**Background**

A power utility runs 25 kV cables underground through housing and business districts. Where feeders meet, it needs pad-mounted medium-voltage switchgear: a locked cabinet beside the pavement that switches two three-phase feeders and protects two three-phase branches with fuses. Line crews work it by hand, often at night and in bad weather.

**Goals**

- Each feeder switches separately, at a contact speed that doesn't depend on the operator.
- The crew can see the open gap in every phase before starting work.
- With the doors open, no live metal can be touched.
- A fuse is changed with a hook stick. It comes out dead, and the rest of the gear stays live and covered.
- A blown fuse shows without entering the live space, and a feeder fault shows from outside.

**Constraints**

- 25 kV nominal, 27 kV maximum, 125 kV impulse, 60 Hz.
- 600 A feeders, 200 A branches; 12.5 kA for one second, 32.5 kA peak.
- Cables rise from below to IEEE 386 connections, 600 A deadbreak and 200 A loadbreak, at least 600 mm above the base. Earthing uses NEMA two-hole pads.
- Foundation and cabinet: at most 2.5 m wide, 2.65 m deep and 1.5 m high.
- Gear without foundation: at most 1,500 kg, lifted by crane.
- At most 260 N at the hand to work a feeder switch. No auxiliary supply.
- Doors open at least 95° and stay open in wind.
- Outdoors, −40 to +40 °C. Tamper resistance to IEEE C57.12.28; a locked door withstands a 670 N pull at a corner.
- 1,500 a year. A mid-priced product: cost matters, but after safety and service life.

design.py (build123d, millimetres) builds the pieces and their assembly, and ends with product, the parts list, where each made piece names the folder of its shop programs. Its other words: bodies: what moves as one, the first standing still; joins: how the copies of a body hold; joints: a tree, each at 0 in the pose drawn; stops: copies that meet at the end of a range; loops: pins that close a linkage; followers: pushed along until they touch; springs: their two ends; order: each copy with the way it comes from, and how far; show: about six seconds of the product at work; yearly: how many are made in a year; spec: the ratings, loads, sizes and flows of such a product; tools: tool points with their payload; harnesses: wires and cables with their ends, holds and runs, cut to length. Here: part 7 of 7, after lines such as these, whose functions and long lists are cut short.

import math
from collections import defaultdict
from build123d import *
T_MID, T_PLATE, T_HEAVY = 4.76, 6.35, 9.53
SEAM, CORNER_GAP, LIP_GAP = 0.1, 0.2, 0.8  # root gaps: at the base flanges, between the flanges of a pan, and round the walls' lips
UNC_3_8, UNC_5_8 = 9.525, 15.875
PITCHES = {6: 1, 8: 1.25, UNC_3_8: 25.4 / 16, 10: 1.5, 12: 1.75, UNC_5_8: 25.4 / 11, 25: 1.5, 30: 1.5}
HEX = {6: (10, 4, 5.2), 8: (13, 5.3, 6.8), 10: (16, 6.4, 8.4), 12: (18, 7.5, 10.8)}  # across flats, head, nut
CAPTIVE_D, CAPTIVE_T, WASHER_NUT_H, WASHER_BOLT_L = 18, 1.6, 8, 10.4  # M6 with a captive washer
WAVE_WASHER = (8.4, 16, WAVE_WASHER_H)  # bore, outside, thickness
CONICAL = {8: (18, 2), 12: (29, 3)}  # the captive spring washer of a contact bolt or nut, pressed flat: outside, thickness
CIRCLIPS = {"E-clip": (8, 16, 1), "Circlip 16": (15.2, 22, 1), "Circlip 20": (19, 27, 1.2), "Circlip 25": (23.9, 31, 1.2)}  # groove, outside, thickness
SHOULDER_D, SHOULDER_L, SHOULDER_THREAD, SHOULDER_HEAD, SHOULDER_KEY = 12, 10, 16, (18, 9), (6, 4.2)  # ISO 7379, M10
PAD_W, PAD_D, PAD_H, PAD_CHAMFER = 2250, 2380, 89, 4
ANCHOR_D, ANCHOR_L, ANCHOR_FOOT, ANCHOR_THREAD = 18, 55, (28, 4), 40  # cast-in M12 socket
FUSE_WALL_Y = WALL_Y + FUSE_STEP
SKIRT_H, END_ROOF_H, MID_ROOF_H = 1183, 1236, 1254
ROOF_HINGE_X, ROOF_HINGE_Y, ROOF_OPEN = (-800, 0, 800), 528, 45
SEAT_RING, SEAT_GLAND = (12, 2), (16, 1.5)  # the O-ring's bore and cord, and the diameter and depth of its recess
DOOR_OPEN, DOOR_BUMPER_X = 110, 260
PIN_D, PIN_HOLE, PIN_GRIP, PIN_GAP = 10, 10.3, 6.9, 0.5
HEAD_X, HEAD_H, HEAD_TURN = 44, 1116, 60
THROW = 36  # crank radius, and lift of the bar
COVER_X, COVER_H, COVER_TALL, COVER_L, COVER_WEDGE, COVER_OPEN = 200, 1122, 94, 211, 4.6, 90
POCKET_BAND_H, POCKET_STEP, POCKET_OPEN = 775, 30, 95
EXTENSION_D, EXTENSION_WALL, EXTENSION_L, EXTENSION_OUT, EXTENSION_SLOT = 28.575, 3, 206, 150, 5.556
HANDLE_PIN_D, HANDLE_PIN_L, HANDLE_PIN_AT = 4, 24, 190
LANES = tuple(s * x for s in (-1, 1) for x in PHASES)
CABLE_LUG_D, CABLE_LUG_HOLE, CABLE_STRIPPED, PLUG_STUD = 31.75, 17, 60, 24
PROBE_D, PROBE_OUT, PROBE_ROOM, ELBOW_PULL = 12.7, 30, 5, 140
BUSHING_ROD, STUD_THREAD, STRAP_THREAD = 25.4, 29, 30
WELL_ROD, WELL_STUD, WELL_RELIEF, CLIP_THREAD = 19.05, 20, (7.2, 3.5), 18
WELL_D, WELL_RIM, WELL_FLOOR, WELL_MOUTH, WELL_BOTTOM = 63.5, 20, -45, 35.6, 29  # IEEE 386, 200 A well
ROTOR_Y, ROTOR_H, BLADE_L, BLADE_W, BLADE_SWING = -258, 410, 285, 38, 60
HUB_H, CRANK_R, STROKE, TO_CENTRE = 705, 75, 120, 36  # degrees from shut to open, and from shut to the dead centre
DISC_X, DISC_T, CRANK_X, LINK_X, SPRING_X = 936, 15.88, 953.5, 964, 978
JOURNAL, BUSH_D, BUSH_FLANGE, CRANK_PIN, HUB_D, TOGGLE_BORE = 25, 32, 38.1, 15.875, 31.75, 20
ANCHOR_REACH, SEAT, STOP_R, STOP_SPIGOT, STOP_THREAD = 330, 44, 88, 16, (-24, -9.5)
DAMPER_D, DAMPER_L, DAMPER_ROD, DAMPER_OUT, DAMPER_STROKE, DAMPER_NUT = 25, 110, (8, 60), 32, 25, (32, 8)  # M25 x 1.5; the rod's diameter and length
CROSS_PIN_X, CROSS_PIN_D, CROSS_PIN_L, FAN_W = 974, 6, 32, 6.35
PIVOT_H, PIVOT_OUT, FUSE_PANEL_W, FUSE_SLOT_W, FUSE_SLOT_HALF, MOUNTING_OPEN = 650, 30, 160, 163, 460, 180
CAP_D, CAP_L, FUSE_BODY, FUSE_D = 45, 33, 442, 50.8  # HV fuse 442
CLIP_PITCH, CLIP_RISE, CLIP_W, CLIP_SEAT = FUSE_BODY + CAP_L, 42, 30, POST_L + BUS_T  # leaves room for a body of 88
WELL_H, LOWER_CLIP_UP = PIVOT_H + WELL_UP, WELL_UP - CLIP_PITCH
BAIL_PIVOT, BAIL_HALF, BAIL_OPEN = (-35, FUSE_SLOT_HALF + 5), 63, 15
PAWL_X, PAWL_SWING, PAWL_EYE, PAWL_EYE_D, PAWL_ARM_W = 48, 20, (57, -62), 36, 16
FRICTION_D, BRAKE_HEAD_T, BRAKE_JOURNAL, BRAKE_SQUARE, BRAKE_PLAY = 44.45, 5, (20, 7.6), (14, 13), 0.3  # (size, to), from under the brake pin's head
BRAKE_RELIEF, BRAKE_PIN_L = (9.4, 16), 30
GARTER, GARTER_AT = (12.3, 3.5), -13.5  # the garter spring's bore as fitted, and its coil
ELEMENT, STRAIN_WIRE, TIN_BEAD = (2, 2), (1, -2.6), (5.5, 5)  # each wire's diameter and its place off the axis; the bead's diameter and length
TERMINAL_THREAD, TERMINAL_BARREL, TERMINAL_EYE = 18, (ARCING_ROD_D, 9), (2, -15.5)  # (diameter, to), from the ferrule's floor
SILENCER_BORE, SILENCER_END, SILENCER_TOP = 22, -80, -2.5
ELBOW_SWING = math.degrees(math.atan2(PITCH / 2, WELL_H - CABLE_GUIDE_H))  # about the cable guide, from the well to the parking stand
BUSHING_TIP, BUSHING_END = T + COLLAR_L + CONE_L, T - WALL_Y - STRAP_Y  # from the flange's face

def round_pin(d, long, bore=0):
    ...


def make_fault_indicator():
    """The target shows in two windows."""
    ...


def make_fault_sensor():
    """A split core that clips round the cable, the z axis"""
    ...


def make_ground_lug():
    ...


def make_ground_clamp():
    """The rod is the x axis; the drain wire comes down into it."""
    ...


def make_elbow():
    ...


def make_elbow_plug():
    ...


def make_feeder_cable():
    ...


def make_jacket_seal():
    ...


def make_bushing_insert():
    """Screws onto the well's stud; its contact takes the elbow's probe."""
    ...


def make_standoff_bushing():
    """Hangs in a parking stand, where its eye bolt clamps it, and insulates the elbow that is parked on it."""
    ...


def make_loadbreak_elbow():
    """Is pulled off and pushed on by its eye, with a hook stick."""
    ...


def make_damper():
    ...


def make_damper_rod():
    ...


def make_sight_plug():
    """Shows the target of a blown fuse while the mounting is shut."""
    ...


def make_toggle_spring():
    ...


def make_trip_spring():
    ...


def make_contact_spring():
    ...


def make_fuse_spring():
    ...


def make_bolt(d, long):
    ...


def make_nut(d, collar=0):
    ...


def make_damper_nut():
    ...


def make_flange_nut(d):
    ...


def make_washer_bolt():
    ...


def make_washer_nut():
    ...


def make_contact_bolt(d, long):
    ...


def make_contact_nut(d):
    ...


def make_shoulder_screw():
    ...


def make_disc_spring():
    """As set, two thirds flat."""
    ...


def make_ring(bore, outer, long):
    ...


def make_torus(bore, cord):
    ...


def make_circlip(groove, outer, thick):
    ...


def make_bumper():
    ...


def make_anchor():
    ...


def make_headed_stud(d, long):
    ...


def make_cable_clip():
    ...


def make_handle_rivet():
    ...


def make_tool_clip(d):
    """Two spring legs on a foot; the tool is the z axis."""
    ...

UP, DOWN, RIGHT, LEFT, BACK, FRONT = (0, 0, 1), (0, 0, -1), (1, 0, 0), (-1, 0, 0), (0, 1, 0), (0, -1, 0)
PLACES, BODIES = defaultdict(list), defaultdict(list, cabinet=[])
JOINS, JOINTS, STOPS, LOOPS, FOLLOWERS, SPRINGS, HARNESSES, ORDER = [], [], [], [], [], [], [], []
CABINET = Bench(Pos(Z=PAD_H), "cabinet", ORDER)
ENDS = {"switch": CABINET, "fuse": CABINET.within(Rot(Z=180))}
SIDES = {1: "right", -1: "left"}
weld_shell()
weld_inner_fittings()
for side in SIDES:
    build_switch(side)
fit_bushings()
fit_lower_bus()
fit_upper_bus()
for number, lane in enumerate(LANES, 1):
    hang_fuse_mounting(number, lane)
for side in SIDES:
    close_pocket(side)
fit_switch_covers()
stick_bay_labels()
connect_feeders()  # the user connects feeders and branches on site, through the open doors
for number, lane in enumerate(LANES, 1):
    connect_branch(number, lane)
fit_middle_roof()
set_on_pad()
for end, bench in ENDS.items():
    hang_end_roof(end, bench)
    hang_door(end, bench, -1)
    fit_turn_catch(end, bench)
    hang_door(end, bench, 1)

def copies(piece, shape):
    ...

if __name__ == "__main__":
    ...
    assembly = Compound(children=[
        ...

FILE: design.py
        *copies("Trip spring", make_trip_spring()),  # Trip spring
        *copies("Toggle spring", make_toggle_spring()),  # Toggle spring
        *copies("Contact spring", make_contact_spring()),  # Contact spring
        *copies("Fuse spring", make_fuse_spring()),  # Fuse spring
        *copies("Bumper", make_bumper()),  # Bumper
        *copies("Handle rivet", make_handle_rivet()),  # Handle rivet
        *copies("Handle pin", round_pin(HANDLE_PIN_D, HANDLE_PIN_L)),  # Handle pin
        *copies("Handle clip", make_tool_clip(HUB_D)),  # Handle clip
        *copies("Grip clip", make_tool_clip(EXTENSION_D)),  # Grip clip
        *copies("Fault indicator", make_fault_indicator()),  # Fault indicator
        *copies("Fault sensor", make_fault_sensor()),  # Fault sensor
        *copies("Cable clip", make_cable_clip()),  # Cable clip
        *copies("Ground lug", make_ground_lug()),  # Ground lug
        *copies("Ground clamp", make_ground_clamp()),  # Ground clamp
        *copies("Elbow", make_elbow()),  # Elbow
        *copies("Elbow plug", make_elbow_plug()),  # Elbow plug
        *copies("Feeder cable", make_feeder_cable()),  # Feeder cable
        *copies("Jacket seal", make_jacket_seal()),  # Jacket seal
        *copies("Bushing insert", make_bushing_insert()),  # Bushing insert
        *copies("Standoff bushing", make_standoff_bushing()),  # Standoff bushing
        *copies("Loadbreak elbow", make_loadbreak_elbow()),  # Loadbreak elbow
        *copies("Sight plug", make_sight_plug()),  # Sight plug
        *copies("Tin bead", make_ring(ELEMENT[0] + SEAM, *TIN_BEAD)),  # Tin bead
        *copies("Garter spring", make_torus(*GARTER)),  # Garter spring
        *copies("Damper", make_damper()),  # Damper
        *copies("Damper rod", make_damper_rod()),  # Damper rod
        *copies("Damper nut", make_damper_nut()),  # Damper nut
        *copies("Bolt M6x12", make_bolt(6, 12)),  # Bolt M6x12
        *copies("Bolt M8x16", make_bolt(8, 16)),  # Bolt M8x16
        *copies("Bolt M8x25", make_bolt(8, 25)),  # Bolt M8x25
        *copies("Bolt M12x35", make_bolt(12, 35)),  # Bolt M12x35
        *copies("Nut M8", make_nut(8)),  # Nut M8
        *copies("Flange nut M8", make_flange_nut(8)),  # Flange nut M8
        *copies("Flange nut M10", make_flange_nut(10)),  # Flange nut M10
        *copies("Brake nut", make_flange_nut(12)),  # Brake nut
        *copies("Nut M6", make_nut(6)),  # Nut M6
        *copies("Lock nut M6", make_nut(6, 1.8)),  # Lock nut M6
        *copies("Lock nut M8", make_nut(8, 2.4)),  # Lock nut M8
        *copies("Washer nut M6", make_washer_nut()),  # Washer nut M6
        *copies("Shoulder screw", make_shoulder_screw()),  # Shoulder screw
        *copies("Disc spring", make_disc_spring()),  # Disc spring
        *copies("Stud M6x20", make_ring(0, 6, 20)),  # Stud M6x20
        *copies("Stud M6x25", make_ring(0, 6, 25)),  # Stud M6x25
        *copies("Stud M8x20", make_headed_stud(8, 20)),  # Stud M8x20
        *copies("Stud M8x30", make_headed_stud(8, 30)),  # Stud M8x30
        *copies("Stud M10x35", make_headed_stud(10, 35)),  # Stud M10x35
        *copies("Weld stud M8x16", make_ring(0, 8, 16)),  # Weld stud M8x16
        *copies("Weld stud M8x25", make_ring(0, 8, 25)),  # Weld stud M8x25
        *copies("Washer bolt M6x12", make_washer_bolt()),  # Washer bolt M6x12
        *copies("Contact bolt M8x16", make_contact_bolt(8, 16)),  # Contact bolt M8x16
        *copies("Contact bolt M8x25", make_contact_bolt(8, 25)),  # Contact bolt M8x25
        *copies("Contact bolt M12x35", make_contact_bolt(12, 35)),  # Contact bolt M12x35
        *copies("Contact nut M12", make_contact_nut(12)),  # Contact nut M12
        *copies("Wave washer M8", make_ring(*WAVE_WASHER)),  # Wave washer M8
        *copies("E-clip", make_circlip(*CIRCLIPS["E-clip"])),  # E-clip
        *copies("Circlip 16", make_circlip(*CIRCLIPS["Circlip 16"])),  # Circlip 16
        *copies("Circlip 20", make_circlip(*CIRCLIPS["Circlip 20"])),  # Circlip 20
        *copies("Circlip 25", make_circlip(*CIRCLIPS["Circlip 25"])),  # Circlip 25
        *copies("Cross pin", round_pin(CROSS_PIN_D, CROSS_PIN_L)),  # Cross pin
        *copies("Anchor", make_anchor()),  # Anchor
        *copies("Seat ring", make_torus(*SEAT_RING)),  # Seat ring
    ])


# ======== Product
def made(material, finish, names):
    return {name: {"folder": name.lower().replace(" ", "_"), "material": material, "finish": finish} for name in names.split(", ")}


def thread(d, start, end, male=False):
    return {"male": male, "d": d, "pitch": PITCHES[d], "from": [0, 0, start], "to": [0, 0, end]}


def bought(name, finish="stainless steel", **more):
    return {"bought": name, "finish": finish, **more}


STEEL, STAINLESS, COPPER = "mild steel S235", "stainless steel 304", "copper ETP"
GREEN, GREY = "#4a5b3e paint", "#c4c7c0 paint"
SHOCK_ABSORBER = "hydraulic shock absorber M25x1.5, stroke 25, 130 J, spring return, oil for -40 C"
PIECES = {
    **made(STEEL, GREEN, "Right wall, Left wall, Switch wall, Fuse wall, Wall rib, Sill, Header, Jamb, Corner strip, Centre post, Divider, Fuse divider, Roof rail, Gutter, "
           "Right pocket, Left pocket, Middle roof, Roof rib, End roof, Roof catch, Lug, Padlock lug, Active switch door, Passive switch door, Active fuse door, "
           "Passive fuse door, Spring seat, Barrier clip, Bus bracket, Door peg, Port frame, Housing base"),
    **made(STAINLESS, GREEN, "Lifting socket, Roof seat, Right pocket cover, Left pocket cover, Latch cover, Door hasp, Cover hasp, Cover barrel, Fixed leaf, Moving leaf, Parking stand"),
    **made(STEEL, GREY, "Switch cover, Cover pull, Tag bracket"),
    **made(STEEL, "white paint", "Manual holder"),
    **made("galvanised steel DX51D", "zinc steel", "Floor, Floor beam, Bus beam, Latch housing, Latch shoe"),
    **made(STEEL, "black paint", "Indicator plate"),
    **made(STEEL, "zinc steel", "Switch rail, Mechanism plate, Bearing stand, Coupling link, Barrier comb, Fuse panel, Pull eye, Interlock bail, Service pawl, Anchor plate"),
    **made("structural steel S355", "zinc steel", "Toggle hub, Toggle pin, Crank pin, Anchor pin, Stop pin, Stop peg, Drive sleeve, Spring rod, Spring tube, Idle stub, Drive stub, "
           "Hub housing, Damper block, Brake pin, Drive disc, Pointer post, Crank arm, Operating hub, Handle socket, Handle grip, Handle sleeve"),
    **made(STAINLESS, "stainless steel", "Hinge pin, Pocket pin, Bail pin, Pivot bracket, Spare fuse hook, Roof stay, Door holder, Holder track, Turn catch, "
           "Latch boss, Latch head, Latch crank, Latch pin, Latch bar, Latch hook, Latch guide, Trip cup, Trip pin, Strike pin, Strike plate, Contact pin, "
           "Cable guide, Ground pad, Rod sleeve"),
    **made(COPPER, "copper", "Blade, Jaw strap, Phase link, Short riser, Long riser, Inner bus bar, Middle bus bar, Outer bus bar, "
           "Bushing rod, Well rod, Ground rod, Drain wire, Fuse blade, Contact tube, Arcing rod"),
    **made("cast epoxy", "#9a9c98 plastic", "Bushing, Bushing well, Post insulator, Rotor"),
    **made("GPO-3 laminate", "#9c4630 plastic", "Switch barrier, Inner barrier, Fuse barrier"),
    **made("SMC", "#9c4630 plastic", "Panel flap"),
    **made("brass C360", "brass", "Lower ferrule, Upper ferrule, Element terminal, Silencer, Catch spacer"),
    **made("brass C260", "brass", "Pull ring, Silencer sieve"),
    **made("phosphor bronze", "bronze", "Bush, Drive bush, Fuse clip, Friction washer, Clevis pin"),
    **made("copper CuCr1Zr", "copper", "Contact finger, Jaw finger, Arcing contact, Rod contact"),
    **made("aluminium 6061-T6", "aluminium", "Post insert"),
    **made("aluminium 5052-H32", "aluminium", "Nameplate"),
    **made("PET", "white plastic", "Warning sign, Danger sign, Number tag, Bay tag, Test tag, Rating label"),
    **made("PET", "yellow plastic", "Phase tag"),
    **made("tungsten-copper contact", "copper", "Arcing tip, Arcing button"),
    **made("rubber PU", "#c9822b plastic", "Stop buffer, Toggle buffer"),
    **made("aluminium 5052-H32", "red anodised aluminium", "Fuse target, Pointer"),
    **made("PC", "clear", "Port pane, Switch pane"),
    **made("melamine", "#8a5a2b plastic", "Arc chamber"),
    **made("PA6", "black plastic", "Vent plug"),
    **made("foam", "black rubber", "Side gasket, End gasket, Long roof gasket, Short roof gasket"),
    **made("rubber EPDM", "black rubber", "Port gasket"),
    **made("filament-wound GRP", "#c9c3a6 plastic", "Fuse tube, Rotor core"),
    **made("melamine", "white plastic", "Fuse liner"),
    **made("fine silver", "silver", "Fuse element"),
    **made("nichrome", "stainless steel", "Strain wire"),
    **made("concrete", "#ebe0d0 paint", "Pad"),
    **made("spring steel", "zinc steel", "Toggle spring, Fuse spring"),
    **made(STAINLESS, "stainless steel", "Latch spring, Trip spring, Contact spring, Fuse keeper"),
    **{f"Bolt {size}": bought(f"ISO4017 {size}") for size in ("M8x16", "M8x25", "M12x35")},
    "Bolt M6x12": bought("hexagon screw ISO 4017 M6x12, thread lock", material=STAINLESS, threads=[thread(6, -12, 0, True)]),
    **{f"Nut M{d}": bought(f"ISO4032 M{d}") for d in (6, 8)},
    **{f"Lock nut M{d}": bought(f"ISO7040 M{d}") for d in (6, 8)},
    **{f"Flange nut M{d}": bought(f"serrated flange nut DIN 6923 M{d}", material=STAINLESS, threads=[thread(d, 0, d)]) for d in (8, 10)},
    "Brake nut": bought("all-metal flange lock nut DIN 6927 M12", material=STAINLESS, threads=[thread(12, 0, 12)]),
    "Washer nut M6": bought("lock nut M6 with captive 18 mm washer", material=STAINLESS, threads=[thread(6, 0, WASHER_NUT_H)]),
    **{f"Contact bolt M{d}x{long}": bought(f"hexagon screw M{d}x{long} with captive conical spring washer, DIN 6900-5", material=STAINLESS,
                                           threads=[thread(d, CONICAL[d][1] - long, 0, True)]) for d, long in ((8, 16), (8, 25), (12, 35))},
    "Contact nut M12": bought("hexagon nut M12 with captive conical spring washer", material=STAINLESS, threads=[thread(12, 0, CONICAL[12][1] + HEX[12][2])]),
    **{f"Circlip {d}": bought(f"circlip DIN 471 {d}", material="spring steel") for d in (16, 20, 25)},
    **{f"Stud M6x{long}": bought(f"STUD M6x{long}") for long in (20, 25)},
    **{f"Stud M{d}x{long}": bought(f"self-clinching heavy-duty stud M{d}x{long}", material=STAINLESS, threads=[thread(d, 3.2, long, True)])
       for d, long in ((8, 20), (8, 30), (10, 35))},
    **{f"Weld stud M8x{long}": bought(f"weld stud ISO 13918 M8x{long}", material=STAINLESS, threads=[thread(8, 0, long, True)]) for long in (16, 25)},
    "Shoulder screw": bought("socket shoulder screw ISO 7379 12x10-M10", material=STAINLESS, threads=[thread(10, -SHOULDER_L - SHOULDER_THREAD, -SHOULDER_L, True)]),
    "Disc spring": bought("disc spring DIN 2093 A 40", material=STAINLESS),
    "Silencer mesh": bought("pressed pad of knitted copper wire 44 x 42", "copper", material="copper", grams=140),
    "Washer bolt M6x12": bought("hexagon screw M6x12 with captive large washer, ISO 10644, thread lock", material=STAINLESS, threads=[thread(6, -WASHER_BOLT_L, 0, True)]),
    "Wave washer M8": bought("DIN137 M8"),
    "E-clip": bought("DIN6799 8"),
    "Cover pin": bought("ISO2338 4x16"),
    "Handle pin": bought("ISO2338 4x24"),
    "Cross pin": bought("hardened dowel pin ISO 8734 6x32", material="stainless steel 420"),
    "Bumper": bought("FOOT 16x6", "black rubber"),
    "Handle rivet": bought("RIVET 6x32"),
    "Handle clip": bought("weld-on spring tool clip 32, hard rolled", material="stainless spring steel 301", flexible=True),
    "Grip clip": bought("weld-on spring tool clip 28, hard rolled", material="stainless spring steel 301", flexible=True),
    "Anchor": bought("cast-in foot anchor socket M12x55", material=STAINLESS, threads=[thread(12, -ANCHOR_THREAD, 0)]),
    "Fault indicator": bought("fault indicator target display, flange mounted", "#54454e plastic", material="PC", grams=150),
    "Fault sensor": bought("clip-on split-core fault current sensor 600 A, with lead", "black plastic", material="PC", grams=220),
    "Cable clip": bought("self-adhesive cable clip 8", "black plastic", material="PA6"),
    "Ground lug": bought("NEMA two-hole compression lug for 9.5 rod", "copper", material="copper"),
    "Ground clamp": bought("bronze ground clamp for 9.5 rod", "bronze", material="phosphor bronze"),
    "Elbow": bought("600 A 25 kV deadbreak elbow housing", "black rubber", material="rubber EPDM"),
    "Elbow plug": bought("600 A insulating plug with stud and cap", "black rubber", material="cast epoxy", threads=[thread(UNC_5_8, -PLUG_STUD, 0, True)]),
    "Feeder cable": bought("25 kV 240 mm2 cable end with adapter and lug", "black plastic", material="copper", grams=3200),
    "Jacket seal": bought("cold-shrink jacket seal 42", "#8e2f28 plastic", material="silicone"),
    "Bushing insert": bought("200 A 25 kV loadbreak bushing insert", "#8d9091 plastic", material="rubber EPDM",
                             threads=[thread(UNC_3_8, WELL_FLOOR, WELL_FLOOR + WELL_STUD + PROBE_ROOM)]),
    "Standoff bushing": bought("200 A 25 kV insulated standoff bushing with clamp bolt", "#8d9091 plastic", material="cast epoxy"),
    "Loadbreak elbow": bought("200 A 25 kV loadbreak elbow with probe and lug", "black rubber", material="rubber EPDM", grams=900),
    "Sight plug": bought("snap-in clear window plug 35", "clear", material="PC"),
    "Seat ring": bought(f"ORING {SEAT_RING[0]}x{SEAT_RING[1]}", "black rubber", material="rubber EPDM"),
    "Tin bead": bought("tin solder preform, sleeve 5.5 x 5", "silver", material="tin", grams=0.7),
    "Garter spring": bought("garter spring with hooked ends, coil 3.5, wire 0.6, 10 N as fitted", material=STAINLESS, grams=1),
    "Damper": bought(SHOCK_ABSORBER, "blackened steel", material="steel C45", grams=280, threads=[thread(DAMPER_D, -DAMPER_L, 0, True)]),
    "Damper rod": bought(SHOCK_ABSORBER, material="stainless steel 420"),
    "Damper nut": bought("thin hexagon lock nut M25x1.5", "zinc steel", material="steel C45", threads=[thread(DAMPER_D, 0, DAMPER_NUT[1])]),
}
for name, threads in {
    "Bushing rod": [thread(UNC_5_8, BUSHING_TIP - STUD_THREAD, BUSHING_TIP), thread(12, BUSHING_END, BUSHING_END + STRAP_THREAD)],
    "Well rod": [thread(UNC_3_8, WELL_FLOOR, WELL_FLOOR + WELL_STUD, True), thread(8, -CLIP_SEAT, CLIP_THREAD - CLIP_SEAT)],
    "Stop pin": [thread(12, STOP_THREAD[0], PIN_GAP - T_PLATE, True)],
    "Damper block": [thread(DAMPER_D, 0, DISC_T)],
    "Brake pin": [thread(12, BRAKE_SQUARE[1], BRAKE_PIN_L, True)],
    "Element terminal": [thread(6, -TERMINAL_THREAD, 0, True)],
    "Lower ferrule": [thread(30, -CAP_L / 2, 0)],
    "Silencer": [thread(30, -CAP_L / 2, SILENCER_TOP, True)],
}.items():
    PIECES[name]["threads"] = threads
FUSE_MIDDLE = ENDS["fuse"].point((LANES[0], CLIP_SEAT + CLIP_RISE - FUSE_WALL_Y, WELL_H - CLIP_PITCH / 2))
SERVICED = (4, 5, 6)

# Circuits. The supply is 25 kV, 60 Hz. Nothing is driven, so there is no control supply.
# Each feeder, 600 A a phase: cable, elbow, bushing rod, jaw strap, fingers, blade, fingers, phase link, riser, bus bar.
# As a switch opens, the current passes from the jaw's fingers to the arcing contact, and breaks in the arc chamber.
# Each branch, 200 A a phase: phase link, fingers, fuse blade, clip, lower ferrule, terminal, element, arcing rod, rod contact, contact tube, upper ferrule,
# clip, well rod, insert, elbow, cable.
# Each fault indicator: three clip-on sensors, fed by the cables' own field with 50 mA at most, set the target behind the door's window.
# Earth: cable screen, two drain wires with a clamp each, ground rod, lug, ground pad, shell. Each fuse panel: friction washers, pivot brackets, shell.
product = {
    "name": "Pad-mounted medium-voltage switchgear",
    "yearly": 1500,
    "pieces": PIECES,
    "bodies": dict(BODIES),
    "joins": JOINS,
    "joints": JOINTS,
    "stops": STOPS,
    "loops": LOOPS,
    "followers": FOLLOWERS,
    "springs": SPRINGS,
    "harnesses": HARNESSES,
    "order": ORDER,
    "show": [
        {"move": {"switch latch cover": COVER_OPEN, "fuse latch cover": COVER_OPEN, "left pocket cover": POCKET_OPEN, "right pocket cover": POCKET_OPEN}, "seconds": 0.5},
        {"move": {"left switch": STROKE, "right switch": STROKE, "switch latch": HEAD_TURN, "fuse latch": HEAD_TURN}, "seconds": 1},
        {"move": {"switch active door": DOOR_OPEN, "fuse active door": DOOR_OPEN}, "seconds": 0.8},
        {"move": {"switch catch": 90, "fuse catch": 90}, "seconds": 0.3},
        {"move": {"switch passive door": DOOR_OPEN, "fuse passive door": DOOR_OPEN}, "seconds": 0.6},
        {"move": {"switch roof": ROOF_OPEN, "fuse roof": ROOF_OPEN}, "seconds": 0.5},
        {"move": {f"elbow {k}.slide": ELBOW_PULL for k in SERVICED}, "seconds": 0.3},
        {"move": {f"elbow {k}.turn": ELBOW_SWING for k in SERVICED}, "seconds": 0.3},
        {"move": {f"elbow {k}.slide": 0 for k in SERVICED}, "seconds": 0.3},
        {"move": {f"bail {k}": BAIL_OPEN for k in SERVICED}, "seconds": 0.3},
        {"move": {f"fuse mounting {k}": MOUNTING_OPEN for k in SERVICED}, "seconds": 1.1},
        {"move": {f"pawl {k}": PAWL_SWING for k in SERVICED}, "seconds": 0.2},
    ],
    "spec": {
        "size": [PAD_W, PAD_D, PAD_H + MID_ROOF_H],
        "grams": 1_750_000,  # an estimate: 1,050 kg for the gear with its elbows, and 700 kg for the pad
        "volts": 27000, "amps": 600, "hz": 60, "ka": 12.5, "bil_kv": 125, "watts_lost": 450, "use": "outdoor", "celsius": [-40, 40],
        "mates": [["Bushing-1", "cone D"], ["Bushing well-1", "bushing well"], ["Ground pad-1", "NEMA pad 2"],
                  ["Fuse tube-1", "HV fuse 442", FUSE_MIDDLE, UP], ["Fuse clip-1", "HV clips 442", FUSE_MIDDLE, UP]],
        "swap": {"pull": FRONT, "grip": "Pull ring-1", "release": "bail 1", "live": False, "tools": True},  # by hook stick, with the mounting turned over
        "loads": [{"joint": f"{side} switch", "newton_metres": 80} for side in SIDES.values()],
        "work": [*({"drive": f"{side} switch", "by": "arm", "out": f"{side} rotor", "travel": BLADE_SWING} for side in SIDES.values()),
                 *({"drive": f"{end} latch", "by": "hand", "out": f"{end} latch bar", "travel": THROW} for end in ENDS)],
    },
}
